We run the national postal service's fulfilment warehouses, where pickers still walk the aisles and climb for totes. We need a warehouse robot that fetches totes from the racks, carries several at once and brings them to the picking stations.

1. Volume is 1,000 a year under one tendered framework contract. We aim for a fixed price of €25,000 each.
2. Totes are 600 x 400 mm, up to 300 mm high and 30 kg. They stand flat on shelves, short end to the aisle, near end up to 50 mm behind the rack face, with at least 90 mm between neighbours. Their ends are ribbed and labelled, with nothing to hook into.
3. It carries six totes besides the one being handled.
4. It serves both sides of an aisle 1,100 mm wide, at shelves from 450 to 3,100 mm above the floor.
5. It is at most 4.3 m high and 2.0 m long.
6. It travels at 1.8 m/s and stops within 2.5 m fully loaded. It lifts a full tote at 0.5 m/s or more.
7. Floors are dry concrete with hollows up to 8 mm deep. It must not lose drive in them.
8. Empty mass is 400 kg at most, for our mezzanines.
9. It runs four hours between charges. Our docks press on two contacts at the vehicle's rear, on its centreline, 190 and 220 mm above the floor, at 48 V and 30 A.
10. People enter the aisles, so it must meet ISO 3691-4.
11. Our own fitters maintain it. Bought wearing parts carry common designations that more than one maker supplies.
12. The maker is a metal fabricator. No tool for a single part may cost over €15,000, and its surface-treatment tanks take lengths up to 3 m.

---

**What the aisle and the totes ask for**

Seven full totes weigh 210 kg, most of them high up. In a 1,100 mm aisle the rack face is 550 mm from the centreline. To get behind a tote set back 50 mm, a gripper must reach 550 + 50 + 600 = 1,200 mm from the centre.

The worst cases are braking with a full load, dragging a 30 kg tote over an edge, and lifting fork and tote together.

**A mast that totes pass through**

The totes ride in six trays behind the mast, and a fork works in front of it. The fork turns a quarter turn to either rack, and straight back to the trays. A single central post would be simpler, but it would stand where tote and arms must pass. Two columns 676 mm apart let the 538 mm wide arms through.

Rungs at 400 mm pitch join the columns. Each is 40 mm high and the fork stows from 10 mm above, so 350 mm remains for a 300 mm tote. The trays are folded 1.5 mm aluminium sheet, 441 mm clear; in stainless steel the six would weigh 22 kg more. A full one hangs on its rung with about 90 N m, which puts some 50 MPa into its two welded 4 mm hooks, a quarter of what the sheet yields at. Beside a weld it softens and yields at about 80 MPa, so the welds end 30 mm behind the hooks' jaws. The notch effect of the jaws' 1 mm corners, and fatigue, are still to be worked out.

**Taking hold of a plain tote**

Suction on the near end loses because the ends are ribbed and labelled. Lifting tines need room under the tote, and it stands flat. So two arms pass beside it, steel fingers close behind it, and it slides aboard. The arms pull but never carry the 30 kg.

From their parked place, 355 mm from the turn axis, the fingers need about 850 mm of stroke. A single sliding arm with 200 mm of overlap would be 1,050 mm long. With the arms 480 mm apart it would sweep 1,150 mm, too much for the aisle. Two moving stages of 450 mm give 900 mm, and the fork turns within about 930 mm. The stages are laser-cut 6061 plates, 6 and 8 mm thick, on 15 mm ball guides. A second belt round each middle stage moves the inner arm twice as far.

The drive gives 0.64 N m x 20 x 0.9 / 25.5 mm = 450 N at the middle stage, so 225 N at the fingers. A ridge of 8 degrees keeps each tote in its tray. At a friction of 0.5, with all the weight on the ridge, the pull is 294 N x tan(26.6° + 8.1°) = 204 N. That leaves only a tenth for drag in guides and belts, or a quarter at the drive's peak of 270 N, so the pull has to be measured on real totes.

**Lifting on two belts**

A 25 mm screw 3.1 m long whirls at about 310 rpm; with a 25 mm lead, 0.5 m/s needs 1,200. Toothed belts have no such limit. One gearmotor on a cross shaft drives both belts, which keeps the carriage level and saves a second servo and drive, as the price asks.

The drive gives 3.2 N m x 25 x 0.9 / 51 mm = 1,400 N. Carriage, fork and tote ask about 950 N, or 1,150 N when accelerating at 1 m/s². Each belt end is clamped over 14 teeth, good for about 2,600 N.

The load hangs at most about 440 mm ahead of the belts, and the rollers are set 255 mm apart in height. Each main roller therefore sees up to about 1,150 x 440 / 255 / 2 = 1.0 kN when the lift accelerates.

**Turning the fork**

Fork and tote, taken as a 70 kg bar 0.9 m long, have 4.7 kg m² of inertia. Reaching 90 degrees/s in 0.3 s takes 25 N m. A 200 W servo through 150:1 gives 0.64 x 150 x 0.7 = 67 N m. A crossed-roller ring takes the tilting load in 25 mm of height, and cables pass through it.

**Grip without tipping**

Two driven wheels in the middle let the robot turn on the spot, and four casters carry the load. Rigid drive wheels would hang free over a hollow, so each sits on a sprung arm with 11 mm of travel each way. The spring's 405 N becomes 405 x 378 / 300 = 510 N at the wheel. The unit's own weight brings this to about 670 N.

The arm's pivot is 75 mm up and 300 mm ahead, so a quarter of the tread's force comes off the wheel load in one direction. At a friction of 0.6 a wheel then still pulls 0.6 x 670 / 1.15 = 350 N.

Each motor gives 2.4 x 16 x 0.94 = 36 N m. Above creep speed I limit it to 30 N m, or 600 N for both wheels. That stops 644 kg at 0.93 m/s², in 1.7 m from full speed. With drag and gear losses the braking force is nearer 770 N. I estimate that the front casters lift at 1,140 N, still to be tested.

The 8 mm steel floor plate weighs about 86 kg. A thinner one would help the mass target but take away ballast, so I would thin it last.

**Large covers, long columns**

At 1,000 a year, injection tools for the base covers would far exceed €15,000. The covers are vacuum-formed in ABS and painted, with 3 degrees of draft on the base's flanks.

Both columns are one 6063 extrusion, 150 x 60 mm, turned end for end. It holds roller track, belt way and cable way, and weighs a third of the same section in steel. At 3.54 m it is too long for the tanks and stays bright. Chassis and carriage are welded from laser-cut and sawn S235. Most of their holes are finished afterwards, so that weld distortion does not move them.

**Stopping for people**

A safety laser scanner looks out at each end, through the slot between cover and bumper. A bought PL e controller picks the scanners' fields by wheel speed and releases contactors and drives. Four stop buttons are within reach. Foam and hollow edges on the bumpers serve docking at 0.1 m/s.

Motors, reducers, drives, bearings, guides, belts, casters, the 48 V 40 Ah pack and the sensors are bought.

**Cables over three moving joints**

An energy chain in front of the right column follows the lift. A loop through the slewing ring follows the turn, and two small chains feed the fingers. Looms are drawn into the columns on the bench and end in plugs at the mast's foot.

**Building and servicing**

The chassis gets casters, wheel units, lift drive and electrics first. The mast is built lying down as a ladder and stood on faced pedestals. Front cover, carriage, belts, fork, the other covers and the trays follow. The nose cover slides off forward to reach fuses and controllers. The lift shaft draws out sideways with the mast standing.

**Against the brief**

The model that follows still lacks the changes named below; the lift's catch, the wheel drives, the mass and the second source for casters and track rollers all hold up its release.

- **Price and tools:** not costed; offers must be held against the €25,000, and €15,000 for each tool, before release. Formed covers, one column profile, laser-cut plates and a single lift motor serve the price.
- **Totes and six trays:** met in size, with 50 mm over the tallest tote; the pull on real totes and the hooks' notches and fatigue are still to be checked. The arms need 69 mm of the 90 mm gap.
- **Aisle and shelves:** met. The robot is 1,000 mm wide and the fork floor travels from 400 to 3,460 mm.
- **Height and length:** met, at 3,900 and 1,745 mm.
- **Speeds:** met by calculation, at 1.8 m/s travelling and 0.6 m/s lifting.
- **Stopping:** met by calculation, about 2.1 m with 0.2 s of reaction.
- **Hollows:** met by calculation. The wheels reach 11 mm down, and 8 mm down each still pulls about 270 N.
- **Mass:** missed. I estimate 434 kg, 9% over. The carriage must change from steel to aluminium, which takes limit sensors made for all metals, and the floor plate must give up the rest of the 34 kg and whatever the lift's catch adds. The strength of carriage and floor plate, and the tipping, then have to be worked out anew.
- **Four hours:** to be tested. The pack's 1.92 kWh allows a mean of 480 W; the draw over a working cycle must be worked out first.
- **Docks:** met in height, with contacts at 190 and 220 mm. They lie 73 mm inside the rear safety edge; whether the docks reach that far is a question to the buyer.
- **ISO 3691-4:** missed until the lift has its catch and the wheel drives can't tip the robot, as set out below; then to be tested. The aisle also leaves only 50 mm on each side, where the standard asks for 0.5 m beside people. Access, marking and speed in the aisles must be agreed with the buyer.
- **Common designations:** missed. Ball bearings, slewing ring, belts and guides have them, but the casters and the polymer-tyred track rollers still need a second source. That the buyer's fitters can do all upkeep isn't shown; it needs a trial.

Two weak spots remain. On a floor with more grip than 0.6, the tipping margin rests on the current limit. The wheel drives must give way to smaller ones whose full current still gives the 30 N m for braking but can't tip the loaded robot; the tipping test sets how much more it may give, and pull over sills may suffer. The lift has no safety catch: slack-belt switches stop it, and the second belt must hold the load. A failed gearbox would still drop it, so the carriage needs a catch that grips the mast when it falls. Its grip on the columns has to be tested, and it adds mass and cost.

design.py (build123d, millimetres) builds the pieces and their assembly, and ends with product, the parts list, where each made piece names the folder of its shop programs. Part 1 of 6:

FILE: design.py
"""Case-handling warehouse robot: a differential-drive base, a twin-column mast with six trays
and a lifting, turning fork with two telescopic arms and two fingers.
x is across, the trays point to -y, the fork to +y; the origin is on the floor between the drive wheels."""
import functools
import math
from collections import defaultdict
from contextlib import contextmanager

from build123d import *


def span(middle, size):
    return (middle - size / 2, middle + size / 2)


def both(half):
    return (-half, half)


def grid(us, vs):
    return [(u, v) for u in us for v in vs]


def circle_of(diameter, count, start=0):
    turns = [math.radians(start + 360 * k / count) for k in range(count)]
    return [(diameter / 2 * math.cos(a), diameter / 2 * math.sin(a)) for a in turns]


SIDES = (-1, 1)
HAND = {-1: "left", 1: "right"}
CENTRE = [(0, 0)]
PITCH = {3: 0.5, 4: 0.7, 5: 0.8, 6: 1, 8: 1.25, 10: 1.5, 12: 1.75}  # ISO 261 coarse
CORE = {3: 2.5, 4: 3.3, 5: 4.2, 6: 5, 8: 6.8, 10: 8.5, 12: 10.2}
CLEAR = {3: 3.4, 4: 4.5, 5: 5.5, 6: 6.6, 8: 9, 10: 11}
RIVET_NUT = {4: (6, 10), 5: (7, 12), 6: (9, 14), 8: (11, 16)}  # hole, length
WASHER_SIZE = {3: (7, 0.5), 4: (9, 0.8), 5: (10, 1), 6: (12, 1.6)}  # ISO 7089

# ---- Base covers
BASE_HALF_W, BASE_HALF_L, END_R, CORNER_R = 500, 840, 1000, 150
COVER_Z, DECK_Z, NOSE_Z, TROUGH_Z, SHOULDER_Z, HUMP_Z = 150, 275, 238, 206, 286, 302
COVER_INSET, COVER_DRAFT, COVER_EDGE_R, RIDGE_R, WALL = 8, 3, 8, 20, 3
COVER_SEAM_Y, NOSE_SEAM_Y, NOSE_START_Y, TROUGH_HALF, TROUGH_END_Y, HUMP_HALF = -200, 410, 300, 288, -50, 245
TROUGH_LEAN, RAMP_RUN = 30, 80
HATCH_HALF, HATCH_Y, PANEL_HALF, PANEL_Y, PANEL_T = 250, (-38, 385), 280, 560, 2
BUMPER_Y, BUMPER_Z, BUMPER_LEDGE = 560, (35, 111), 50
EDGE_SWELL, EDGE_Z = 15, (45, 70)  # 24 thick at the nose, of which 17 give; the laden robot stops in 11 mm from the 0.1 m/s at which it docks
REAR_EDGE_SWELL, REAR_EDGE_Z, REAR_EDGE_R = 50, (40, 85), 230  # it leads the trays by 45 in the middle and by 20 at their corners, and thins round the base's corners
LIGHT_Z, SKIRT_X, SKIRT_T = (192, 204), 491, 2
CHARGE_WINDOW, CHARGE_Z, CONTACT_PITCH, CONTACT_SCREW_X = (160, 60), 205, 30, 45
COVER_HOLE = 8  # an M6 under its washer has 1 mm of room for a formed shell's scatter and growth
PANEL_POSTS = grid(both(266), (100, 393))  # these place the front cover, and the other covers are set to its seams
NOSE_POSTS = grid(both(270), [620]) + grid(both(150), [745])
REAR_POSTS = grid(both(430), [-392])  # two more stand on the rear casters' bridges
BUMPER_POSTS = grid(both(466), [610]) + grid(both(200), [785])
SKIRT_POSTS = grid((-500, 130, 500), [95])
FRONT_STOP, REAR_STOP, SPEAKER_AT = (-425, 570), (375, -685), (-378, -560)
BEZEL_AT, BEZEL, BEZEL_T = (375, -560), (160, 70), 3
START_AT, RELEASE_AT = grid([BEZEL_AT[0]], span(BEZEL_AT[1], -60))
KEY_AT, KEY_HOLE = (153, 208), 24
SPEAKER_SCREWS = grid(both(30), both(65))
BUTTON_HOLE = 22.3  # IEC 60947-5-1
EDGE_LEAD_X = 110

# ---- Chassis
FLOOR_Z, FLOOR_INSET, RAIL_X, RAIL_T, CROSS_Y = (35, 43), 18, 462, 6, 435
FLOOR = FLOOR_Z[1]
REAR_CASTERS, CROSS_TUBE = grid(both(315), [-678]), 40  # the casters stand as far back as the covers allow
CASTERS, CASTER_TOP, CASTER_TRAIL, CASTER_D, CASTER_W, CASTER_GAP = REAR_CASTERS + grid(both(360), [570]), 100, 30, 75, 25, 10
CASTER_BOLTS, CASTER_BRIDGE_T, CASTER_BRIDGE_W, CASTER_HOLE = grid(both(30), both(40)), 8, 88, 156
CASTER_BRIDGE_TOP = CASTER_TOP + CASTER_BRIDGE_T
PEDESTAL_X, PEDESTAL_T, PEDESTAL_TOP, WEB_Y = (308, 423), 20, 171, (-312, -118)
FOOT_BOLT_Y, FOOT_DOWEL_Y, FOOT_T = (-305, -240, -132), -272, 12
CASTER_BEAM_T, CASTER_BEAM_LAP, CASTER_BEAM_TOP = 8, -240, 158
CASTER_BEAM_X = PEDESTAL_X[1] - (PEDESTAL_T + CASTER_BEAM_T) / 2
SHAFT_DOOR_D = 32  # the lift's cross shaft draws out endwise through outer pedestal and side rail, with the mast standing

# ---- Drive wheels and suspension
TRACK, WHEEL_D, WHEEL_W, RIM_D = 820, 200, 50, 186
AXLE_Z = WHEEL_D / 2
ARM_X, ARM_T, PIVOT_Y, PIVOT_Z, PIVOT_X, BOSS_L, LUG_T, SWING = 328, 12, 300, 75, 370, 120, 10, 2.1
REGISTER_D, PILOT_R = 80.01, 39.995  # one bore in the arm centres reducer and hub housing
HOUSING_X, HUB_X, HUB_BEARING_X = 329, 335, (342, 369)
WHEEL_BOLTS, CAP_SCREWS_OF_HUB, REDUCER_BOLTS = circle_of(72, 6, 30), circle_of(102, 4, 45), circle_of(100, 8, 22.5)
# 405 N in the spring is 670 N on the wheel. The arm takes a quarter of the tread's force off that: on a floor of 0.6 a wheel pulls 350 N.
# At worst (fork up, the top three trays full) the front casters would lift at 1140 N of braking; drives or brakes give 770 N, with gear loss and rolling drag.
SPRING_AT, SEAT_Z, SPRING = (357, -78), (162, 170), dict(wire=4.5, outer=41, active_coils=7, free_length=108, fitted_length=75)
WHEEL_RATIO = 16
HOUSING_PROFILE = [(31, 0), (39.5, 0), (PILOT_R, 0.5), (PILOT_R, 5), (57, 5), (57.5, 5.5), (57.5, 54.5), (57, 55), (34.5, 55), (33.995, 54.5), (33.995, 13), (31, 13)]  # seat K7
HUB_PROFILE = [(10.5, 0), (19.5, 0), (20.007, 0.5), (20.007, 5.15), (18.75, 5.15), (18.75, 7), (20.007, 7), (20.007, 49), (24, 49), (24, 53), (45.5, 53), (46, 53.5),
               (46, 64.5), (45.5, 65), (24.98, 65), (24.98, 69), (24, 70), (10.5, 70), (10.015, 69.5), (10.015, 0.5)]  # seat m5, bore F7
HUB_SPACER_PROFILE = [(30.5, 0), (33.4, 0), (33.9, 0.5), (33.9, 11.5), (33.4, 12), (30.5, 12)]
HUB_SLEEVE_PROFILE = [(20.1, 0), (23.5, 0), (24, 0.5), (24, 11.5), (23.5, 12), (20.6, 12), (20.1, 11.5)]  # backs the outboard inner ring while the hub is pressed in
TREAD_KEY_R, TREAD_KEY_Z = 92.2, (28, 34)
RIM_PROFILE = [(86, 0), (92, 0), (93, 1), (93, TREAD_KEY_Z[0]), *grid([TREAD_KEY_R], TREAD_KEY_Z), (93, TREAD_KEY_Z[1]), (93, 49), (92, 50), (86, 50),
               (84, 27), (25.5, 27), (25, 26.5), (25, 16), (26, 15), (84, 15)]
BOSS_PROFILE = [(10.5, 0), (19.5, 0), (20, 0.5), (20, 119.5), (19.5, 120), (10.5, 120), (10, 119.5), (10, 0.5)]
PIN_PROFILE = [(0, -4), (10.5, -4), (11, -3.5), (11, 0), (7.97, 0), (7.97, 141.5), (6, 141.5), (6, 142.85), (7.97, 142.85), (7.97, 146), (7, 147), (0, 147)]
ROD_PROFILE = [(0, -7), (5.5, -7), (6, -6.5), (6, 0), (11, 0), (11, 99), (6, 99), (6, 224), (5, 225), (0, 225)]
ROD_THREAD = (225, 195)
SPRING_CAP_PROFILE = [(6.25, -4), (15, -4), (15.5, -3.5), (15.5, 0), (21.5, 0), (21.5, 4.5), (21, 5), (6.25, 5)]

# ---- Mast
COLUMN_X, COLUMN_W, COLUMN_Y, COLUMN_TOP = 338, 60, (-275, -125), 3720
COLUMN_FOOT, COLUMN_OUT = PEDESTAL_TOP + FOOT_T, COLUMN_X + COLUMN_W
TRACK_Y, TRACK_W, TRACK_DEPTH = -157.5, 53, 24.1
TRACK_SIDES = span(TRACK_Y, TRACK_W)
COLUMN_SECTION = [(0, -275, 3), (60, -275, 6), (60, -125, 6), (0, -125, 2), (0, TRACK_SIDES[1], 1), (TRACK_DEPTH, TRACK_SIDES[1], 1),
                  (TRACK_DEPTH, TRACK_SIDES[0], 1), (0, TRACK_SIDES[0], 1)]
COLUMN_VOIDS = [[(10, -271, 2), (56, -271, 2), (56, -237, 1), (44, -237, 4), (44, -221, 4), (56, -221, 2), (56, -190, 2), (19, -190, 2), (19, -204, 4), (6, -204, 1), (6, -236, 2), (10, -240, 2)],
                [(29, -186, 2), (55, -186, 1), (55, -141, 1), (44, -141, 4), (44, -129, 2), (29, -129, 2)]]  # belt way and cable way
COLUMN_PORTS, PORT_THREAD = [(52, -229), (11, -196), (52, -133)], 26
POST_AT, POST_SIZE, POST_Z = (36, -254), (40, 30, 4), (PEDESTAL_TOP + 5, 1230)  # socketed in the foot and welded from below, inside the window
POST_SCREW_Z = [z + k * 45 for z in (505, 970, 1150) for k in (-1, 0, 1)]
CABLE_WAY, DOOR_D, CABLE_DOOR_Z, CHAIN_DOOR_Z = (380, -164), 40, 235, 2050
RUNG, RUNG_PITCH, FIRST_RUNG, FOOT_RUNG, RUNG_COUNT, TRAY_COUNT = 40, 400, 660, 385, 8, 6
RUNG_TOPS = [FIRST_RUNG + k * RUNG_PITCH for k in range(RUNG_COUNT)]
RUNG_Y, RUNG_GROOVE, RUNG_PLATE_T, RUNG_SCREW_DZ, RUNG_HOLE = COLUMN_Y[0] + RUNG / 2, 1.5, 5, 33, 8.4
RUNG_HALF = COLUMN_X - RUNG_PLATE_T
TRAY_HALF, TRAY_L, TRAY_Z, TRAY_T, TRAY_SCREW_X, HOOK_T = 222, 570, (-30, 40), 1.5, 175, 4
TRAY_LIP, STOW_ABOVE = [(34, 0), (62, 4), (78, 0.2)], 10  # a ridge of 8 degrees keeps the tote in, a down-turned edge leads it on; the fork stows from this height over the rung
SLIDE_X, SLIDE_Y, SLIDE_SIZE, SLIDE_SCREW_Y = 120, (-562, -6), (45, 30, 2.5), (-500, -68)
CAP_HALF, CAP_Y, CAP_TOP, CAP_CHAMFER, CAP_T, PAN_T = 401, (-305, -55), 3900, 32, 1.5, 3
CAP_SCREWS, END_COVER_SCREWS = grid((-330, 0, 330), [3745]), grid(both(365), [3825])
HEAD_BEAM_H, HEAD_BEAM_SCREWS = 60, grid((-290, -100, 100, 290), [RUNG_Y])
FASCIA_T, FASCIA_R, FASCIA_SCREWS = 2, 35, grid((-320, 0, 320), [0])
COVER_CLAMP_AT, COVER_CLAMP_W, COVER_CLAMP_T = (COVER_SEAM_Y, 310), 36, 2
LAMP_Z, LAMP_SCREWS = 3864, grid((-240, -120), [3852])
BUTTON_AT, BOX_DEPTH, BOX_SCREWS = (-200, 1315), 30, [(25, -24), (25, 48)]
BUTTON_DOOR, BUTTON_DOOR_D = (-175, BUTTON_AT[1]), 13
COLLAR_Z, GUIDE_Z, GUIDE_SCREWS = (2020, 2115), (310, 2015), grid([-150], (380, 900, 1420, 1940))
COLLAR_POSTS, COLLAR_T, GUIDE_T, GUIDE_SLOT = grid([-148], (2028, 2103)), 3, 3, 7.5
AERIAL_AT, TOP_LEAD_AT, TOP_DOOR_AT, PAN_HOLE = (-220, -180), (-300, -207), (-377, -166), 16.5

# ---- Lift drive
LIFT_TRAVEL, OVERTRAVEL = 3060, 15
LIFT_ENDS = (-OVERTRAVEL, LIFT_TRAVEL + OVERTRAVEL)  # the cushions lie beyond the working travel
LIFT_Y, LIFT_Z, IDLER_Z, BELT_X, LIFT_BELT_W, LIFT_BELT_T = -166, 112, 3806, 362, 25, 2.2
LIFT_TEETH, LIFT_PULLEY_D = 40, 100.5  # HTD 8M
LIFT_RATIO, LIFT_CASE_X, LIFT_CASE_W, LIFT_MOTOR_DY = 25, -100, 60, -63
TORQUE_EYE, TORQUE_EYE_W = (-305, 66), 15
LIFT_KEY_X, LIFT_KEY = (-354, LIFT_CASE_X - LIFT_CASE_W / 2, 354), (8, 7, 32)  # DIN 6885 key
LIFT_SHAFT_END = [(12.495, 379), (11.5, 380), (0, 380)]
UNIT_BOLTS = grid(span(LIFT_Y, 99), [LIFT_Z])  # oval flanged bearing unit 205
AXLE_PROFILE = [(0, -28), (9.5, -28), (9.99, -27.5), (9.99, 27.5), (9.5, 28), (0, 28)]
IDLER_CHEEK_DX, IDLER_SLOT_DROP = 21.5, 18
SLACK_SWITCHES = grid(both(BELT_X), [LIFT_Y])  # a slack or broken belt drops on their levers
STRAND_Y = LIFT_Y + LIFT_PULLEY_D / 2 + LIFT_BELT_T

# ---- Carriage and turn drive
CARRIAGE_Z, CHEEK_X, CHEEK_T, CHEEK_TOP, RIB_X, BEAM_Y, BEAM_H = (298, 304), 328, 8, 640, 170, -88, 30
CARRIAGE_TOP, CHEEK_OUT = CARRIAGE_Z[1], CHEEK_X + CHEEK_T / 2
ROLLER_D, ROLLER_Z, SIDE_ROLLER_Z, SIDE_BLOCK_Y = 52, (335, 590), (390, 535), -174
ROLLERS = [(TRACK_Y + s * (TRACK_W - ROLLER_D - 0.1) / 2, z) for s, z in zip(SIDES, ROLLER_Z)]  # the fork's weight lays them on opposite flanks
SHIM_T, CHAIN_ARM_T = 1, 4  # a shim of 0.5 to 1.5 sets each side roller
CUSHION_H = 22
CUSHION_Z = [z + end + s * (ROLLER_D + CUSHION_H) / 2 for s, z, end in zip(SIDES, ROLLER_Z, LIFT_ENDS)]
SLOW_ZONE = 200  # the lift creeps while a cheek covers the low or the high sensor; it slows from full speed in 180 mm
FINAL_LIMIT = 4  # so far past either end of the travel, the cheek leaves the bottom or the top sensor
LIMIT_Z = {"low": CARRIAGE_TOP + SLOW_ZONE, "bottom": CHEEK_TOP - FINAL_LIMIT, "high": CHEEK_TOP + LIFT_TRAVEL - SLOW_ZONE, "top": CARRIAGE_TOP + LIFT_TRAVEL + FINAL_LIMIT}
LIMIT_Y, SENSOR_T, SENSOR_SEAT, SENSOR_HOLES = -207, 14, 10, grid([0], both(9))
BRACKET_Z, BRACKET_T, CLAMP_COVER_T, CLAMP_COVER_GAP, CLAMP_COVER_POSTS = (CARRIAGE_TOP + 20, CHEEK_TOP - 4), 8, 1.5, 10, grid([0], both(135))
CLAMP_Z, CLAMP_SCREWS, BELT_SQUEEZE = (455, 575), grid(both(21), (-45, 0, 45)), 0.25
CLAMP_GROOVES, CLAMP_GROOVE, CLAMP_BED = range(-52, 53, 8), (6, 3.5), BELT_SQUEEZE - LIFT_BELT_T  # a clamp for each end: 14 teeth hold 2600 N, 5.5 times its load
TURN_Y, TURN_RANGE, TURN_RATIO, RING_Z = 330, 90, 30, 308
TURN_CENTRES, TURN_DRIVE_ANGLE = 305.4, 14  # for a belt of 1125; the gearmotor hangs under the deck between the ribs, far below the totes' way
TURN_BELT_WAY = Vector(0, -1, 0).rotate(Axis.Z, -TURN_DRIVE_ANGLE)
PINION_AT = (TURN_CENTRES * TURN_BELT_WAY.X, TURN_Y + TURN_CENTRES * TURN_BELT_WAY.Y)
RING_INNER_BOLTS, RING_OUTER_BOLTS, RING_SINK = circle_of(112, 12, 15), circle_of(187, 12), 8.6  # RU148X crossed-roller ring
FORK_BOLTS = circle_of(187, 6, 45)
TURN_TEETH, TURN_PINION_TEETH, TURN_PULLEY_D, TURN_PINION_D, GROOVE_D, GROOVE_DEPTH, BELT_T = 160, 32, 253.5, 49.8, 3, 2.2, 1.8  # HTD 5M
TURN_LAND = (1, 18)
TURN_PULLEY_PROFILE = [(105.5, TURN_LAND[0]), *grid([TURN_PULLEY_D / 2], TURN_LAND), (112, TURN_LAND[1]), (112, 37.5), (111.5, 38), (82, 38), (82, 25), (105.03, 25), (105.03, 1.5)]
TURN_GROOVE_W, TURN_TIP_R = 3.3, 0.5  # for the 3.05 wide HTD 5M tooth
FLANGE_D, FLANGE_T, FLANGE_SCREWS = (225, 263), 1.5, circle_of(237, 6)
MOTOR_PLATE_T, MOTOR_PLATE_SCREWS, ANGLE_BOLTS = 6, grid(both(25), both(50)), grid(both(23), both(23))
TURN_CASE_Z = CARRIAGE_Z[0] - MOTOR_PLATE_T - 30
PINION_RISE = RING_Z + sum(TURN_LAND) / 2 - TURN_CASE_Z
TURN_PIN_R, TURN_STOP_ANGLE = 150, 100
TURN_STOPS = [(s * TURN_PIN_R * math.sin(math.radians(TURN_STOP_ANGLE)), TURN_Y + TURN_PIN_R * math.cos(math.radians(TURN_STOP_ANGLE))) for s in SIDES]
TURN_DRIVE_AT, SMALL_DRIVE_HOLES = (-100, 470), grid(both(34), [0])
CHAIN_X, CHAIN_Y, CHAIN_SIZE, CHAIN_BEND_Z, CHAIN_END_Z = 398, (-72, 38), (40, 24), 385, (1930, 440)
CHAIN_ARM_SCREWS = grid([-76], (430, 460))

# ---- Fork: x and y from the turn axis, z from the floor with the lift down
FORK_FLOOR, FORK_BASE_Z, FORK_FRONT, HOOD_Y, HOOD_T = 400, (346, 352), -320, 300, 4
FORK_BASE = FORK_BASE_Z[1]
HOUSING_SIDE, BACK_CENTRE, BACK_R, OPENING_HALF = [(333, 345), (328, 440), (311, 470), (302, 630)], -45, (499, 484), 268
HOUSING_TOP = HOUSING_SIDE[-1][1]
STAGE_TRAVEL, FIXED_X, MIDDLE_X, INNER_X, FIXED_T, STAGE_T, STAGE_Z = 450, 279, 256, 234, 8, 6, 460
GUIDE_LINE, FIXED_BLOCK_Y, INNER_BLOCK_Y, BLOCK_HOLES = 520, (-290, -175), (165, 250), grid(both(12.5), both(12.5))  # MGN15H
RAIL_L, RAIL_HOLES, OUTER_RAIL_Y, INNER_RAIL_Y = 630, range(-300, 301, 40), -5, -15
RAIL_SCREWS = {OUTER_RAIL_Y: (-220, -100, -20, 60, 140, 220, 300), INNER_RAIL_Y: (-300, -220, -140, -60, 60, 140, 220, 300)}
FIXED_FOOT_Y, FIXED_DOWEL_Y, HOUSING_SCREW_Y = range(-295, 296, 118), both(260), (-303, 0, 260)
ARM_PULLEY_D, ARM_TEETH, ARM_RATIO, ARM_SHAFT_Y, FRONT_IDLER_Y, ARM_BELT_W = 49.8, 32, 20, 330, -290, 9  # HTD 5M
JAW_T, JAW_L, JAW_REACH, JAW_BACK, JAW_SQUEEZE, KEEPER_T, JAW_SCREWS = 5, 96, 11, 7, 0.1, 5, grid([0], range(-42, 43, 28))
JAW_GROOVES, JAW_HEEL, ANCHOR_REACH = range(-45, 46, 5), JAW_T + BELT_T - JAW_SQUEEZE, FIXED_X - INNER_X - JAW_REACH  # 19 teeth hold 620 N: one jaw bears the drive's whole peak
ARM_SHAFT_Z = STAGE_Z - JAW_T - BELT_T - ARM_PULLEY_D / 2
ARM_BELT_X, DOUBLER_X = MIDDLE_X + JAW_REACH, INNER_X + JAW_REACH
DOUBLER_D, DOUBLER_Y, DOUBLER_Z = 30.6, (-305, 295), 578
DRIVE_JAW_Y, TIP_JAW_Y, ANCHOR_Y = 237, 217, -230
TIP_JAW_Z, ANCHOR_Z = DOUBLER_Z - DOUBLER_D / 2 - BELT_T - JAW_T, DOUBLER_Z + DOUBLER_D / 2 - JAW_T
STAGE_STOPS = grid((DRIVE_JAW_Y + JAW_L / 2 + 5.8, DRIVE_JAW_Y - STAGE_TRAVEL - JAW_L / 2 - 5.8), [STAGE_Z + 1.5])
ARM_KEY_X, ARM_KEY = (-260, 0, 260), (4, 4, 20)  # DIN 6885 key
ARM_SHAFT_END = [(5.995, 274.7), (5.7, 275), (4.99, 275), (4.99, 281.5), (4.5, 282), (0, 282)]  # slides into bearing 6900, with retaining compound
ARM_BEARING_SEAT = 21.99  # M7 for bearing 6900
PUSHER_SCREWS, TIE_SCREWS = grid([272.5], (474, 494)), grid([289], (541, 551))
BAR_FLOAT = 1.5  # pusher and tie bar are screwed to the left side; their right ends stop so far short and slide on pins
FORK_PIN, PIN_PRESS, PIN_SLIDE, PIN_SEAT = (4, 20), 3.98, 4.02, 12  # ISO 2338
DOWEL_SLOT_W, DOWEL_SLOT_D, DOWEL_SLOT_DEPTH = 4.04, 45, 15  # a keyseat cutter's arc in the fixed stage's foot
DOWEL_SLOT_AT = (FIXED_DOWEL_Y[0], FORK_BASE + DOWEL_SLOT_DEPTH - DOWEL_SLOT_D / 2)
FINGER_X, FINGER_Y, FINGER_Z, FINGER_L, FINGER_T, ARM_TIP = 241, -355, 492, 130, 8, -350
TIP_T, TIP_Z, CLEVIS_SLOT, SERVO_Y = 4, span(FINGER_Z, 36), span(FINGER_Y, FINGER_T + 0.6), (-318, -278)
TIP_SCREWS, SERVO_SCREWS, BLOCK_SCREWS = grid((-266, -244), (470, 500)), grid((-310, -286), [470]), grid((-342, -327), span(FINGER_Z, 23))
FINGER_BUSHES = {"Front": (8, 10.02, 8), "Rear": (10, 12.02, 20)}  # bore, outside, length
FINGER_PIVOT_PROFILE = [(0, -36), (4.5, -36), (4.99, -35.5), (4.99, 3.7), (4.7, 4), (3.985, 4), (3.985, 11.5), (3.5, 12), (0, 12)]  # from the finger's middle
TANG, CROSS_PIN_D = (3, 5), 3  # the servo's tang in the pivot's slot passes torque only
FLOOR_POSTS, STRIP_Y, STRIP_W, STRIP_T = grid(both(130), (-300, -110, 90, 255)), (-358, 285), 44, 5
TONGUE_X, TONGUE_Y, LEAD_IN, STRIP_NOSE = (90, 170), (-400, -361), math.tan(math.radians(15)), 0.5  # tongues and strips form one ramp
HOOD_FEET, CAMERA_Y, CAMERA_HOLES = grid((-195, -90, 90, 195), [278]), -295, grid(both(38), [0])
FORK_BOARD_AT, FORK_BOARD, ARM_DRIVE_AT, TOTE_SENSOR_AT, HOME_SENSOR_AT = (-140, 530), (100, 70), (130, 520), (-52, 518), (308, 492)
FINGER_TIE_X, FINGER_TIE_Y, ARM_TIE_Y, CAMERA_TIES, TRUNK_TIE = 172, (140, 20, -100, -220), (110, 8, -94, -196), grid([-112], (150, 45, -60)), (40, 150)
FINGER_CHAIN_X, FINGER_CHAIN_Z, FINGER_CHAIN_SIZE, FINGER_BEND_Y, FINGER_CHAIN_END_Y = 236, (358, 452), (14, 12), 235, (-235, 215)

# ---- Electrics in the base
BATTERY_Y, BATTERY, STRAP_X, STRAP_SCREW_X = -575, (400, 230, 170), 200, 228
PACK_SOCKETS, PACK_SOCKET_Z = {"main": (-120, 1), "signals": (40, 1), "auxiliary": (150, 1), "charge": (-130, -1)}, 130
STRAP_AHEAD, STRAP_PITCH, PACK_SCREWS = 25, 100, grid(both(55), [120])
STRAP_Y = span(BATTERY_Y + STRAP_AHEAD, STRAP_PITCH)
GEAR_ROW_Y, SWITCH_X, SWITCH_H, POLE_DX, SWITCH_HOLES = -365, (-260, -120, -50), 60, 14, grid([0], both(31))
BLOCK_X, BLOCK_POLE_DX, BLOCK_FEET, CONVERTER_X = 84, 78, grid(both(60), both(31)), 240
OUTLET_X, COIL_Y, CONVERTER_H, CONVERTER_DX, DRIVE_H, DRIVE_SOCKET = (-45, -15, 15, 45), 17, 50, 25, 35, (50, 25)
PLATE_T, PLATE_SCREWS = 6, grid((-95, 95), (140, 372))
DRIVES_AT, DRIVE_HOLES = {"left": (-190, 200), "right": (190, 200), "lift": (190, 335)}, grid(both(77), both(30))
RESISTOR_AT, RESISTOR_HOLES = (-190, 335), grid(both(77), [0])
COMPUTER_AT, COMPUTER_H, COMPUTER_HOLES = (-145, 600), 50, grid(both(70), both(72))
BOARD_AT, BOARD, BOARD_TRAY_T, BOARD_TRAY_SCREWS = (150, 595), (100, 150), 1.5, grid([0], both(30))
SAFETY_AT, SAFETY_H, SAFETY_HOLES = (236, 600), 50, grid(both(14), both(77))
SAFETY_SOCKETS = {"rear scanner": -56, "left": -30, "right": -12, "J10": 8, "J11": 28, "front scanner": 56}
SCANNER_Y, SCANNER_HOLES, READER_HOLES = 770, grid(both(46), both(20)), grid(both(38), both(38))
BRIDGE_Z, BRIDGE_T, BRIDGE_POSTS, BRIDGE_TIES, LANE = 158, 4, grid([0], (-312, 95, 400, 700)), range(-265, 461, 145), 12
CHARGE_FEET, CHARGE_FACE_Y, CHARGE_BRACKET_T, INSULATOR_SCREWS = grid(both(60), [-703]), -802, 5, grid(both(72), [CHARGE_Z])
INSULATOR_T, CONTACT_SLEEVE = 10, (5.3, 10, 12)  # bore, outside, length: the sleeve stands 1.2 proud of the thickest sheet
BOND_SIZE, LUG_THICK = 5, 1  # bonding screws; the coat is masked under their ring lugs
COLUMN_BOND, FLOOR_BONDS, FEED_BOND, PLATE_BONDS = (-255, 245), grid(both(388), [-335]), (240, -300), grid([-150], (105, 138))
DECK_BOND, FORK_BOND = (262, -42), (195, 520)
BRUSH_AT, BRUSH_HOLES, BRUSH_HOLDER_T = (-180, -80), grid(both(28), [0]), 8
ISOLATOR_Y, ISOLATOR_SIZE, ISOLATOR_POLE_Y, ISOLATOR_BRACKET_T, ISOLATOR_FEET = -795, 54, 38, 4, grid(span(KEY_AT[0], 30), [-703])


def board_holes(size):
    return grid(both(size[0] / 2 - 5), both(size[1] / 2 - 5) + ((0,) if size[1] > 120 else ()))


def moved(points, by):
    return [(u + by[0], v + by[1]) for u, v in points]


# ============================================================ Features
# An axis is "x", "y" or "z"; points across it are (y, z), (x, z) and (x, y).
UNIT = {"x": Vector(1, 0, 0), "y": Vector(0, 1, 0), "z": Vector(0, 0, 1)}
CUT = Mode.SUBTRACT


def point(axis, level, u, v):
    return Vector({"x": (level, u, v), "y": (u, level, v), "z": (u, v, level)}[axis])


def across(axis, level):
    return {"x": Plane.YZ.offset(level), "y": Plane.XZ.offset(-level), "z": Plane.XY.offset(level)}[axis]


def outline(corners):
    """A sketch through corners (u, v) or (u, v, radius)."""
    with BuildSketch(mode=Mode.PRIVATE) as sketch:
        Polygon(*[c[:2] for c in corners], align=None)
        for radius in sorted({c[2] for c in corners if len(c) > 2 and c[2]}):
            spots = [c[:2] for c in corners if c[2:] == (radius,)]
            fillet([v for v in sketch.vertices() if any(math.dist((v.X, v.Y), s) < 1e-4 for s in spots)], radius)
    return sketch.sketch


def rect(us, vs, radius=0):
    return [(us[0], vs[0], radius), (us[1], vs[0], radius), (us[1], vs[1], radius), (us[0], vs[1], radius)]


def symmetric(half):
    return half + [(-c[0], *c[1:]) for c in reversed(half)]


def prism(axis, reach, shape, mode=Mode.ADD):
    sketch = outline(shape) if isinstance(shape, list) else shape
    return extrude(across(axis, min(reach)) * sketch, amount=abs(reach[1] - reach[0]), dir=UNIT[axis], mode=mode)


def block(xs, ys, zs, mode=Mode.ADD):
    with Locations((sum(xs) / 2, sum(ys) / 2, sum(zs) / 2)):
        Box(*(abs(b - a) for a, b in (xs, ys, zs)), mode=mode)


def rods(axis, reach, points, diameter, mode=Mode.ADD):
    with Locations(*[Plane(point(axis, sum(reach) / 2, *p), z_dir=UNIT[axis]) for p in points]):
        Cylinder(diameter / 2, abs(reach[1] - reach[0]), mode=mode)


def holes(axis, reach, points, diameter):
    rods(axis, reach, points, diameter, CUT)


def slots(axis, reach, points, length, width, angle=0, mode=CUT):
    with BuildSketch(mode=Mode.PRIVATE) as sketch:
        with Locations(*points):
            SlotOverall(length, width, rotation=angle)
    prism(axis, reach, sketch.sketch, mode)


def turned(profile, mode=Mode.ADD):
    """Revolves (radius, z) corners about z."""
    return revolve(Plane.XZ * outline(profile), Axis.Z, mode=mode)


def sunk(axis, level, way, points, profile):
    """Sinks a round (radius, depth) profile into the face at level; way is the sense of drilling."""
    tool = turned(profile, Mode.PRIVATE)
    add([Plane(point(axis, level, *p), z_dir=UNIT[axis] * way) * tool for p in points], mode=CUT)


def tapped(axis, level, way, points, size, depth):
    """Blind tapped holes, drilled three pitches deeper than the thread."""
    core, drilled = CORE[size] / 2, depth + 3 * PITCH[size]
    sunk(axis, level, way, points, [(0, 0), (size / 2, 0), (size / 2, depth), (core, depth), (core, drilled), (0, drilled + 0.6 * core)])


def reamed(axis, level, way, points, diameter, depth):
    """Blind holes for pins."""
    sunk(axis, level, way, points, [(0, 0), (diameter / 2, 0), (diameter / 2, depth), (0, depth + 0.3 * diameter)])


def countersunk(axis, level, way, points, size, through):
    head, shank = 1.12 * size, CLEAR[size] / 2  # ISO 10642
    sunk(axis, level, way, points, [(0, 0), (head, 0), (shank, head - shank), (shank, through), (0, through)])


def hexagon(reach, flats, mode=Mode.ADD):
    prism("z", reach, circle_of(flats / math.cos(math.pi / 6), 6), mode)


def bent(path, thickness, radius):
    """The section of a sheet whose middle follows path, with that inside radius at each bend."""
    ways = [(Vector(b) - Vector(a)).normalized() for a, b in zip(path, path[1:])]
    faces = {1: [], -1: []}
    for corner, before, after in zip(path, ways[:1] + ways, ways + ways[-1:]):
        mitre = Vector(-before.Y - after.Y, before.X + after.X) / (1 + before.dot(after))
        turn = before.cross(after).Z
        for side, corners in faces.items():
            at = Vector(corner) + mitre * (side * thickness / 2)
            corners.append((at.X, at.Y, 0 if abs(turn) < 1e-6 else radius + thickness * (turn * side < 0)))
    return faces[1] + faces[-1][::-1]


def box_tube(axis, reach, width, height, wall, radius):
    prism(axis, reach, rect(span(0, width), span(0, height), radius))
    prism(axis, reach, rect(span(0, width - 2 * wall), span(0, height - 2 * wall), max(radius - wall, 0)), CUT)


def keyway(bore, key, reach):
    """A hub's keyway toward +x, to DIN 6885."""
    block((0, keyway_top(bore, key)), span(0, key), reach, CUT)


def keyway_top(bore, key):
    return bore / 2 + {4: 1.8, 5: 2.3, 6: 2.8, 8: 3.3}[key]


def key_top(bore, key):
    return keyway_top(bore, key) - 0.3


# ============================================================ Covers
def corner_centre():
    x = BASE_HALF_W - CORNER_R
    return (x, BASE_HALF_L - END_R + math.sqrt((END_R - CORNER_R) ** 2 - x ** 2))


def base_plan(inset, corner=CORNER_R):
    """The base from above: straight sides, bowed ends and round corners."""
    with BuildSketch(mode=Mode.PRIVATE) as plan:
        Rectangle(2 * (BASE_HALF_W - inset), 2 * BASE_HALF_L + 100)
        for end in SIDES:
            with Locations((0, end * (BASE_HALF_L - END_R))):
                Circle(END_R - inset, mode=Mode.INTERSECT)
        fillet(plan.vertices(), corner - inset)
    return plan.sketch


def inset_at(z, foot):
    return COVER_INSET + (z - foot) * math.tan(math.radians(COVER_DRAFT))


def drafted_base(foot, zs, wall=0, mode=Mode.ADD):
    """The drafted flank of a cover whose lower edge is at foot, between two heights."""
    extrude(across("z", zs[0]) * base_plan(inset_at(zs[0], foot) + wall), amount=zs[1] - zs[0], taper=COVER_DRAFT, mode=mode)


def shifted(path, wall):
    """An open path moved to its left by wall."""
    return [c[:2] for c in bent(path, 2 * wall, 0)[:len(path)]]


@functools.cache
def front_body(wall=0, past=0):
    """Front cover and nose cover as one solid; with wall, the room under them, which runs past their cut edges."""
    convex, concave = COVER_EDGE_R + 2 - wall, COVER_EDGE_R + wall
    rise = DECK_Z - TROUGH_Z
    flank = shifted([(TROUGH_HALF + 2 * TROUGH_LEAN, TROUGH_Z + 2 * rise), (TROUGH_HALF, TROUGH_Z), (0, TROUGH_Z)], wall)
    ramp = shifted([(900, TROUGH_Z), (TROUGH_END_Y, TROUGH_Z), (TROUGH_END_Y - 1.5 * RAMP_RUN, TROUGH_Z + 1.5 * rise)], wall)
    with BuildPart() as trough:
        prism("y", (-300, 900), symmetric(flank[:2]))
        prism("x", both(600), ramp + [(900, ramp[2][1])], Mode.INTERSECT)
        fillet([e for e in trough.edges() if e.center().Z < DECK_Z + 10 and e.center().Y < 890], concave)
    crown = shifted([(900, NOSE_Z - 7), (NOSE_START_Y, DECK_Z), (-900, DECK_Z)], wall)
    with BuildPart() as body:
        drafted_base(COVER_Z, (COVER_Z - past, HUMP_Z), wall)
        prism("x", both(600), [crown[0], (*crown[1], 600 - wall), crown[2], (-900, 400), (900, 400)], CUT)
        fillet([e for e in body.edges() if e.bounding_box().min.Z > TROUGH_Z and abs(e.center().X) + abs(e.center().Y) > 400], 2 * COVER_EDGE_R - wall)
        block(both(600), (-900, COVER_SEAM_Y + 1 - past), (0, 400), CUT)
        add(trough.part, mode=CUT)
        fillet(trough_rim(body.part, trough.part), convex)
    return body.part


def trough_rim(body, trough):
    """The edges in which the trough meets the deck and the nose."""
    hollow = [f for f in body.faces() if trough.distance_to(f.position_at(0.5, 0.5)) < 1e-3 and all(trough.distance_to(v) < 1e-2 for v in f.vertices())]
    edges = [e for f in hollow for e in f.edges()]
    return [e for e in edges if sum(e.is_same(other) for other in edges) == 1]


def nose_seat(x, y):
    """A place on the sloping side deck, square to it."""
    slope = math.atan2(DECK_Z - NOSE_Z + 7, 900 - NOSE_START_Y)
    return Pos(x, y, DECK_Z - (y - NOSE_START_Y) * math.tan(slope)) * Rot(-math.degrees(slope), 0, 0)


def light_seat(side, end):
    """The middle of a corner light on the cover's flank; z points outward."""
    out = Vector(side * math.cos(math.radians(35)), end * math.sin(math.radians(35)))
    z = sum(LIGHT_Z) / 2
    centre = Vector(side * corner_centre()[0], end * corner_centre()[1], z)
    return Plane(centre + out * (CORNER_R - inset_at(z, COVER_Z)), x_dir=(0, 0, 1), z_dir=out)


def front_cover_windows():
    return [rect(both(HATCH_HALF), HATCH_Y, 20)] + [rect((s * 324, s * 402), (-230, -106), 5) for s in SIDES]


def front_cover_body(end, wall=0, past=0):
    """What lies behind (-1) or ahead of (1) the seam between front cover and nose cover."""
    with BuildPart() as body:
        add(front_body(wall, past))
        block(both(600), (NOSE_SEAM_Y + end * (1 - past), -end * 1000), (0, 400), CUT)
    return body.part


def make_front_cover():
    with BuildPart() as part:
        add(front_cover_body(-1))
        add(front_body(WALL, 10), mode=CUT)
        for window in front_cover_windows():
            prism("z", (TROUGH_Z - 10, HUMP_Z), window, CUT)
        holes("z", span(TROUGH_Z, 20), PANEL_POSTS, CLEAR[6])
    return part.part


def make_nose_cover():
    """Slides off forward under the parked fork, and lays fuses, computer and safety controller open."""
    with BuildPart() as part:
        add(front_cover_body(1))
        add(front_body(WALL, 10), mode=CUT)
        holes("z", span(TROUGH_Z, 20), NOSE_POSTS, COVER_HOLE)
        with Locations(nose_seat(*FRONT_STOP)):
            Cylinder(BUTTON_HOLE / 2 + 0.1, 20, mode=CUT)
        with Locations(*[light_seat(s, 1) for s in SIDES]):
            Cylinder(4.5, 20, mode=CUT)
    return part.part


@functools.cache
def rear_cover_body(wall=0, past=0):
    """The rear cover as a solid: side decks, shoulders behind a slanting step, and the hump over the battery."""
    step, rise = SHOULDER_Z - DECK_Z, HUMP_Z - SHOULDER_Z
    back = wall * math.tan(math.pi / 8)
    shoulders = shifted([(600, -1000), (600, -480), (350, -222), (0, -222)], back)
    with BuildPart() as crown:
        block(both(700), (-1100, 0), (0, DECK_Z - wall))
        extrude(across("z", DECK_Z - wall) * outline(symmetric([shoulders[0], shoulders[1], (*shoulders[2], 60 - back)])), amount=step, taper=45)
        extrude(across("z", SHOULDER_Z - wall) * outline(rect(both(HUMP_HALF + rise - back), (-950, -250 - back), 40 - back)), amount=rise, taper=45)
        level = [e for e in crown.edges() if e.bounding_box().size.Z < 1e-3 and e.center().Z > 1 and abs(e.center().X) < 650 and -1050 < e.center().Y < -1]
        hollow = [e for f in crown.faces().filter_by(Axis.Z) for w in f.inner_wires() for e in w.edges()]
        ridges = [e.center() for e in level if not any(e.is_same(h) for h in hollow)]
        fillet(hollow, COVER_EDGE_R + wall)
        fillet([e for e in crown.edges() if any((e.center() - c).length < 1e-3 for c in ridges)], RIDGE_R - wall)
    with BuildPart() as flank:
        drafted_base(COVER_Z, (COVER_Z - past, HUMP_Z + 20), wall)
    with BuildPart() as body:
        add(crown.part)
        add(flank.part, mode=Mode.INTERSECT)
        block(both(600), (COVER_SEAM_Y - 1 + past, 100), (0, 400), CUT)
        skin = flank.part.shell()
        fillet([e for e in body.edges() if e.bounding_box().min.Z > TROUGH_Z and skin.distance_to(e @ 0.5) < 1e-2], COVER_EDGE_R - wall)
    return body.part


def rear_cover_windows():
    return [rect((s * 324, s * 402), (-279, -170), 5) for s in SIDES] + [rect(span(SPEAKER_AT[0], 56), span(SPEAKER_AT[1], 106), 26)]


def charge_window():
    return rect(span(0, CHARGE_WINDOW[0]), span(CHARGE_Z, CHARGE_WINDOW[1]), 8)


def make_rear_cover():
    with BuildPart() as part:
        add(rear_cover_body())
        add(rear_cover_body(WALL, 10), mode=CUT)
        for window in rear_cover_windows():
            prism("z", (TROUGH_Z, HUMP_Z), window, CUT)
        prism("y", (-BASE_HALF_L, -800), charge_window(), CUT)
        holes("y", (-BASE_HALF_L, -800), [KEY_AT], KEY_HOLE)
        holes("z", span(SHOULDER_Z, 20), REAR_POSTS + REAR_CASTERS, COVER_HOLE)
        holes("z", span(SHOULDER_Z, 20), [REAR_STOP, START_AT, RELEASE_AT], BUTTON_HOLE + 0.2)
        holes("z", span(SHOULDER_Z, 20), moved(SPEAKER_SCREWS, SPEAKER_AT), CLEAR[4])
        with Locations(*[light_seat(s, -1) for s in SIDES]):
            Cylinder(4.5, 20, mode=CUT)
    return part.part


def make_button_bezel():
    with BuildPart() as part:
        slots("z", (0, BEZEL_T), [BEZEL_AT], *BEZEL, 90, Mode.ADD)
        holes("z", (0, BEZEL_T), [START_AT, RELEASE_AT], BUTTON_HOLE)
    return part.part


@functools.cache
def bumper_body(wall=0, past=0):
    with BuildPart() as body:
        drafted_base(BUMPER_Z[0], (BUMPER_Z[0] - past, BUMPER_Z[1] - wall), wall)
        fillet(body.edges().group_by(Axis.Z)[-1], COVER_EDGE_R - wall)
        block(both(600), (-900, BUMPER_Y - past), (0, 400), CUT)
    return body.part


def bumper_opening():
    """What is routed from the bumper's top: all but a ledge, which the scanner's head breaks into."""
    with BuildSketch(mode=Mode.PRIVATE) as opening:
        add(base_plan(BUMPER_LEDGE))
        add(outline(rect(both(42), (700, SCANNER_Y + 38), 8)))
        add(outline(rect(both(600), (-900, BUMPER_Y - 20))), mode=CUT)
    return opening.sketch


def bridge_notches():
    """Room in the bumper's ledge for the outer corners of the rear casters' bridges."""
    x, y = REAR_CASTERS[1][0] + CASTER_HOLE / 2 + 4, -REAR_CASTERS[1][1] + CASTER_BRIDGE_W / 2 + 4
    return [rect(xs, (y - 30, y), 10) for xs in ((-x, 70 - x), (x - 70, x))]


def make_bumper():
    with BuildPart() as part:
        add(bumper_body())
        add(bumper_body(WALL, 10), mode=CUT)
        prism("z", span(BUMPER_Z[1], 20), bumper_opening(), CUT)
        for notch in bridge_notches():
            prism("z", span(BUMPER_Z[1], 20), notch, CUT)
        holes("z", span(BUMPER_Z[1], 10), BUMPER_POSTS, COVER_HOLE)
        holes("y", (800, BASE_HALF_L), [(EDGE_LEAD_X, sum(EDGE_Z) / 2)], 9)
    return part.part


def safety_edge(swell, zs, corner):
    with BuildPart() as part:
        prism("z", zs, Pos(0, swell) * base_plan(0, corner))
        fillet(part.edges().filter_by(Axis.Z, reverse=True), 6)
        drafted_base(BUMPER_Z[0], BUMPER_Z, mode=CUT)
        block(both(600), (-900, BUMPER_Y + 2), (0, 400), CUT)
    return part.part


def make_safety_edge():
    return safety_edge(EDGE_SWELL, EDGE_Z, CORNER_R)


def make_rear_safety_edge():
    return safety_edge(REAR_EDGE_SWELL, REAR_EDGE_Z, REAR_EDGE_R)


def make_corner_light():
    """A strip round the front right corner; it is the same at all four."""
    radii = [CORNER_R - inset_at(z, COVER_Z) for z in LIGHT_Z]
    section = [(radii[0], LIGHT_Z[0]), (radii[0] + 3, LIGHT_Z[0], 2), (radii[1] + 3, LIGHT_Z[1], 2), (radii[1], LIGHT_Z[1])]
    with BuildPart() as part:
        revolve(Plane.XZ.rotated((0, 0, -31)) * outline(section), Axis.Z, 62)
    return part.part


def make_skirt():
    with BuildPart() as part:
        prism("x", span(0, SKIRT_T), rect(both(BUMPER_Y - 2), (BUMPER_Z[0], COVER_Z - 1), 4))
        holes("x", span(0, SKIRT_T), SKIRT_POSTS, CLEAR[6])
    return part.part


def make_cover_clamp():
    """Holds both covers down at their seam, beside the left column."""
    t, (y, z) = COVER_CLAMP_T, COVER_CLAMP_AT
    x = -COLUMN_OUT - t / 2
    with BuildPart() as part:
        prism("y", span(y, COVER_CLAMP_W), bent([(x, z + 16), (x, DECK_Z + t / 2), (x - 28, DECK_Z + t / 2)], t, t))
        fillet([e for e in part.edges().filter_by(GeomType.LINE) if abs(e.length - t) < 1e-3], 5)
        slots("x", span(x, t), [COVER_CLAMP_AT], 12, CLEAR[6], 90)
    return part.part


def make_deck_panel():
    ramp = shifted([(TROUGH_END_Y - 0.85 * RAMP_RUN, TROUGH_Z + 0.85 * (DECK_Z - TROUGH_Z)), (TROUGH_END_Y, TROUGH_Z), (PANEL_Y + 40, TROUGH_Z)], PANEL_T / 2)
    bow = 1300
    with BuildPart() as part:
        prism("x", both(PANEL_HALF), bent(moved(ramp, (4, 0)), PANEL_T, 2))
        rods("z", (COVER_Z, HUMP_Z), [(0, PANEL_Y + 20 - bow)], 2 * bow, Mode.INTERSECT)
        slots("z", span(TROUGH_Z, 10), grid(both(RIB_X), [36]), 140, 16, 90)
        holes("z", span(TROUGH_Z, 10), PANEL_POSTS, CLEAR[6])
    return part.part


@functools.cache
def fork_housing_body(wall=0, past=0):
    """Stepped sides and a round back."""
    (x0, z0), (x1, z1) = HOUSING_SIDE[:2]
    side = shifted([(x0 + 30 * (x0 - x1) / (z1 - z0), z0 - 30), *HOUSING_SIDE[1:], (0, HOUSING_TOP)], wall)
    lean = (BACK_R[0] - BACK_R[1]) / (HOUSING_TOP - z0)
    with BuildPart() as body:
        prism("y", (FORK_FRONT - past, 500), symmetric([side[0], (*side[1], 18 - wall), (*side[2], 8 + wall), side[3]]))
        with Locations((0, BACK_CENTRE, z0 - past)):
            Cone(BACK_R[0] + lean * past - wall, BACK_R[0] + lean * (past - 350) - wall, 350, align=(Align.CENTER, Align.CENTER, Align.MIN), mode=Mode.INTERSECT)
        back = body.faces().filter_by(GeomType.CONE).sort_by(SortBy.AREA)[-1]
        fillet([e for e in back.edges() if e.bounding_box().size.Z > 0.1], 12 - wall)
        fillet([e for e in body.faces().sort_by(Axis.Z)[-1].edges() if e.center().Y > FORK_FRONT + 1], COVER_EDGE_R - wall)
    return body.part


def fork_opening():
    return rect(both(OPENING_HALF), (FORK_FRONT - 30, HOOD_Y - 2), 6)


def make_fork_housing():
    with BuildPart() as part:
        add(fork_housing_body())
        add(fork_housing_body(WALL, 10), mode=CUT)
        prism("z", span(HOUSING_TOP, 20), fork_opening(), CUT)
        holes("z", span(HOUSING_TOP, 20), grid(both(FIXED_X), HOUSING_SCREW_Y), 6)
    return part.part


def make_cap():
    (y0, y1), top = span(sum(CAP_Y) / 2, CAP_Y[1] - CAP_Y[0] - CAP_T), CAP_TOP - CAP_T / 2
    path = [(y0, COLUMN_TOP), (y0, top - CAP_CHAMFER), (y0 + CAP_CHAMFER, top), (y1 - CAP_CHAMFER, top), (y1, top - CAP_CHAMFER), (y1, COLUMN_TOP)]
    with BuildPart() as part:
        prism("x", both(CAP_HALF), bent(path, CAP_T, 3))
        fillet(part.edges().filter_by(Axis.Y).group_by(Axis.Z)[0], 35)
        for s in SIDES:
            prism("z", span(CAP_TOP, 10), rect((s * 364, s * 420), span(sum(CAP_Y) / 2, 152), 2), CUT)
        holes("y", CAP_Y, CAP_SCREWS + END_COVER_SCREWS, CLEAR[4])
    return part.part

def make_cap_end():
    """Closes the cap's right end under the lamp; turned round, the left. y is from the cap's middle."""
    t, half = 2, (CAP_Y[1] - CAP_Y[0]) / 2 - CAP_T
    x, tabs = CAP_HALF - t / 2, (3800, 3850)
    with BuildPart() as part:
        prism("x", span(x, t), symmetric([(half - 1, COLUMN_TOP + 1, 3), (half - 1, tabs[0] - 3), (half - 7, tabs[0] - 3), (half - 7, tabs[1] + 3), (half - 1, tabs[1] + 3),
                                          (half - 1, 3865), (half - 32, 3896), (76, 3896), (76, LAMP_Z - 0.5)]))
        prism("z", tabs, bent([(352, t / 2 - half), (x, t / 2 - half), (x, half - t / 2), (352, half - t / 2)], t, t))
        holes("y", both(half), END_COVER_SCREWS[1:], RIVET_NUT[4][0])
        holes("x", span(x, t), moved(LAMP_SCREWS, (-sum(CAP_Y) / 2, 0)), CLEAR[4])
    return part.part


def make_cap_lamp():
    inner = CAP_HALF - 2
    with BuildPart() as part:
        prism("y", both(75), [(365, LAMP_Z), (389, LAMP_Z), (389, 3844), (inner, 3844), (inner, LAMP_Z), (CAP_HALF + 1, LAMP_Z), (CAP_HALF + 1, 3880, 4), (384, CAP_TOP, 4), (365, CAP_TOP)])
        holes("x", (389, inner), moved(LAMP_SCREWS, (-sum(CAP_Y) / 2, 0)), 4)
    return part.part


def make_tray():
    """The origin is on the rear upper edge of its rung."""
    t, (low, high) = TRAY_T, TRAY_Z
    x, floor = TRAY_HALF - t / 2, low + t / 2
    with BuildPart() as part:
        prism("y", (5 - TRAY_L, -5), bent([(-x, high), (-x, floor), (x, floor), (x, high)], t, t))
        prism("x", both(TRAY_HALF - 5), bent([(t / 2 - TRAY_L, high), (t / 2 - TRAY_L, floor), (-t / 2, floor), (-t / 2, t / 2), *moved(TRAY_LIP, (0, t / 2))], t, t))
        for s in SIDES:
            prism("z", (4, high), bent([(s * x, -10), (s * x, 38), (s * (x + 34), 122)], t, t))  # flared ear
            block(span(s * x, t), (-TRAY_L, 10 - TRAY_L), (low + 5, high))
        tips = [e for e in part.edges().filter_by(GeomType.LINE) if abs(e.length - t) < 1e-3]
        fillet([e for e in tips if e.center().Y > 60], 8)  # ears and lip
        fillet([e for e in tips if e.center().Y < 5 - TRAY_L and e.center().Z > high - 1], 4)
        holes("y", (-t, 0), grid(both(TRAY_SCREW_X), [-RUNG / 2]), CLEAR[6])
        holes("z", (low, low + t), grid(both(SLIDE_X), SLIDE_SCREW_Y), CLEAR[5])
    return part.part


def make_tray_hook():
    """Its jaws are relieved crosswise: the tray goes on nose up, and its weight closes the play."""
    with BuildPart() as part:
        prism("x", span(0, HOOK_T), [(-110, -24, 4), (-110, 8, 4), (-10, 24, 10), (30, 24, 4), (30, 1.5, 1), (10, 0), (0, 0, 1), (0, -RUNG - 1.5, 1), (RUNG - 10, -RUNG),
                                     (RUNG, -RUNG, 1), (RUNG, -58, 4), (-10, -89, 12)])
    return part.part


def make_slide_rail():
    with BuildPart() as part:
        box_tube("y", SLIDE_Y, *SLIDE_SIZE, 3)
        holes("z", (-SLIDE_SIZE[1] / 2, 0), grid([0], SLIDE_SCREW_Y), RIVET_NUT[5][0])
    return part.part


# ============================================================ Chassis: one MAG weldment, drilled and tapped after welding
def floor_taps():
    """The tapped holes of the floor plate, by thread."""
    ends = lambda points: [(e * x, e * y) for x, y in points for e in SIDES]
    switches = [p for x in (*SWITCH_X, CONVERTER_X) for p in moved(SWITCH_HOLES, (x, GEAR_ROW_Y))] + moved(BLOCK_FEET, (BLOCK_X, GEAR_ROW_Y))
    return {3: moved(board_holes(BOARD), BOARD_AT) + [p for at in SLACK_SWITCHES for p in moved(SENSOR_HOLES, at)],
            4: READER_HOLES + moved(COMPUTER_HOLES, COMPUTER_AT) + moved(SAFETY_HOLES, SAFETY_AT) + moved(BOARD_TRAY_SCREWS, BOARD_AT) + moved(BRUSH_HOLES, BRUSH_AT),
            5: BRIDGE_POSTS + PLATE_SCREWS + switches + ends(moved(SCANNER_HOLES, (0, SCANNER_Y))) + FLOOR_BONDS + [FEED_BOND, PLATE_BONDS[0]],
            6: PANEL_POSTS + NOSE_POSTS + REAR_POSTS + ends(BUMPER_POSTS) + CHARGE_FEET + ISOLATOR_FEET + grid(both(STRAP_SCREW_X), STRAP_Y)}


def make_floor_plate():
    with BuildPart() as part:
        prism("z", FLOOR_Z, base_plan(FLOOR_INSET))
        for s in SIDES:
            prism("z", FLOOR_Z, [(s * x, y, 6) for x, y in [(304, -52), (380, -52), (380, -96), (456, -96), (456, 96), (380, 96), (380, 52), (304, 52)]], CUT)
        holes("z", FLOOR_Z, CASTERS, CASTER_HOLE)
        holes("z", FLOOR_Z, CENTRE, 70)
        holes("z", FLOOR_Z, grid(both(SPRING_AT[0]), [SPRING_AT[1]]), 12.4)
        for size, points in floor_taps().items():
            holes("z", FLOOR_Z, points, size)
    return part.part


def make_side_rail():
    with BuildPart() as part:
        prism("x", span(0, RAIL_T), symmetric([(535, FLOOR), (535, 125, 20), (330, 215, 40)]))
        holes("x", span(0, RAIL_T), [(0, AXLE_Z)], 90)  # the key reaches the wheel's bolts through here
        prism("x", span(0, RAIL_T), rect((160, PIVOT_Y + 50), (PIVOT_Z - 14, 160), 25), CUT)  # the pivot pin goes in here
        holes("x", span(0, RAIL_T), [(LIFT_Y, LIFT_Z)], SHAFT_DOOR_D + 8)
        holes("x", span(0, RAIL_T), SKIRT_POSTS, 5)
    return part.part


def make_caster_beam():
    """Carries the mast's pedestal on the rear caster: it laps the pedestal and the bridge's outer leg, straddles the cross tube, and ends under the scanner's plane."""
    tail, knee = span(REAR_CASTERS[0][1], CASTER_BRIDGE_W)
    thick, leg_top = span(0, CASTER_BEAM_T), CASTER_TOP - 4
    with BuildPart() as part:
        prism("x", thick, [(CASTER_BEAM_LAP, FLOOR), (CASTER_BEAM_LAP, CASTER_BEAM_TOP, 10), (-CROSS_Y, CASTER_BEAM_TOP, 100), (knee, leg_top, 100), (tail, leg_top, 6), (tail, FLOOR)])
        prism("x", thick, rect(span(-CROSS_Y, CROSS_TUBE + 1), span(FLOOR, 2 * CROSS_TUBE), 4), CUT)
    return part.part


def make_cross_tube():
    with BuildPart() as part:
        box_tube("x", both(RAIL_X - RAIL_T / 2), CROSS_TUBE, CROSS_TUBE, 3, 5)
        holes("z", (0, CROSS_TUBE / 2), grid(both(380), [0]), 6.6)  # weld vents
    return part.part
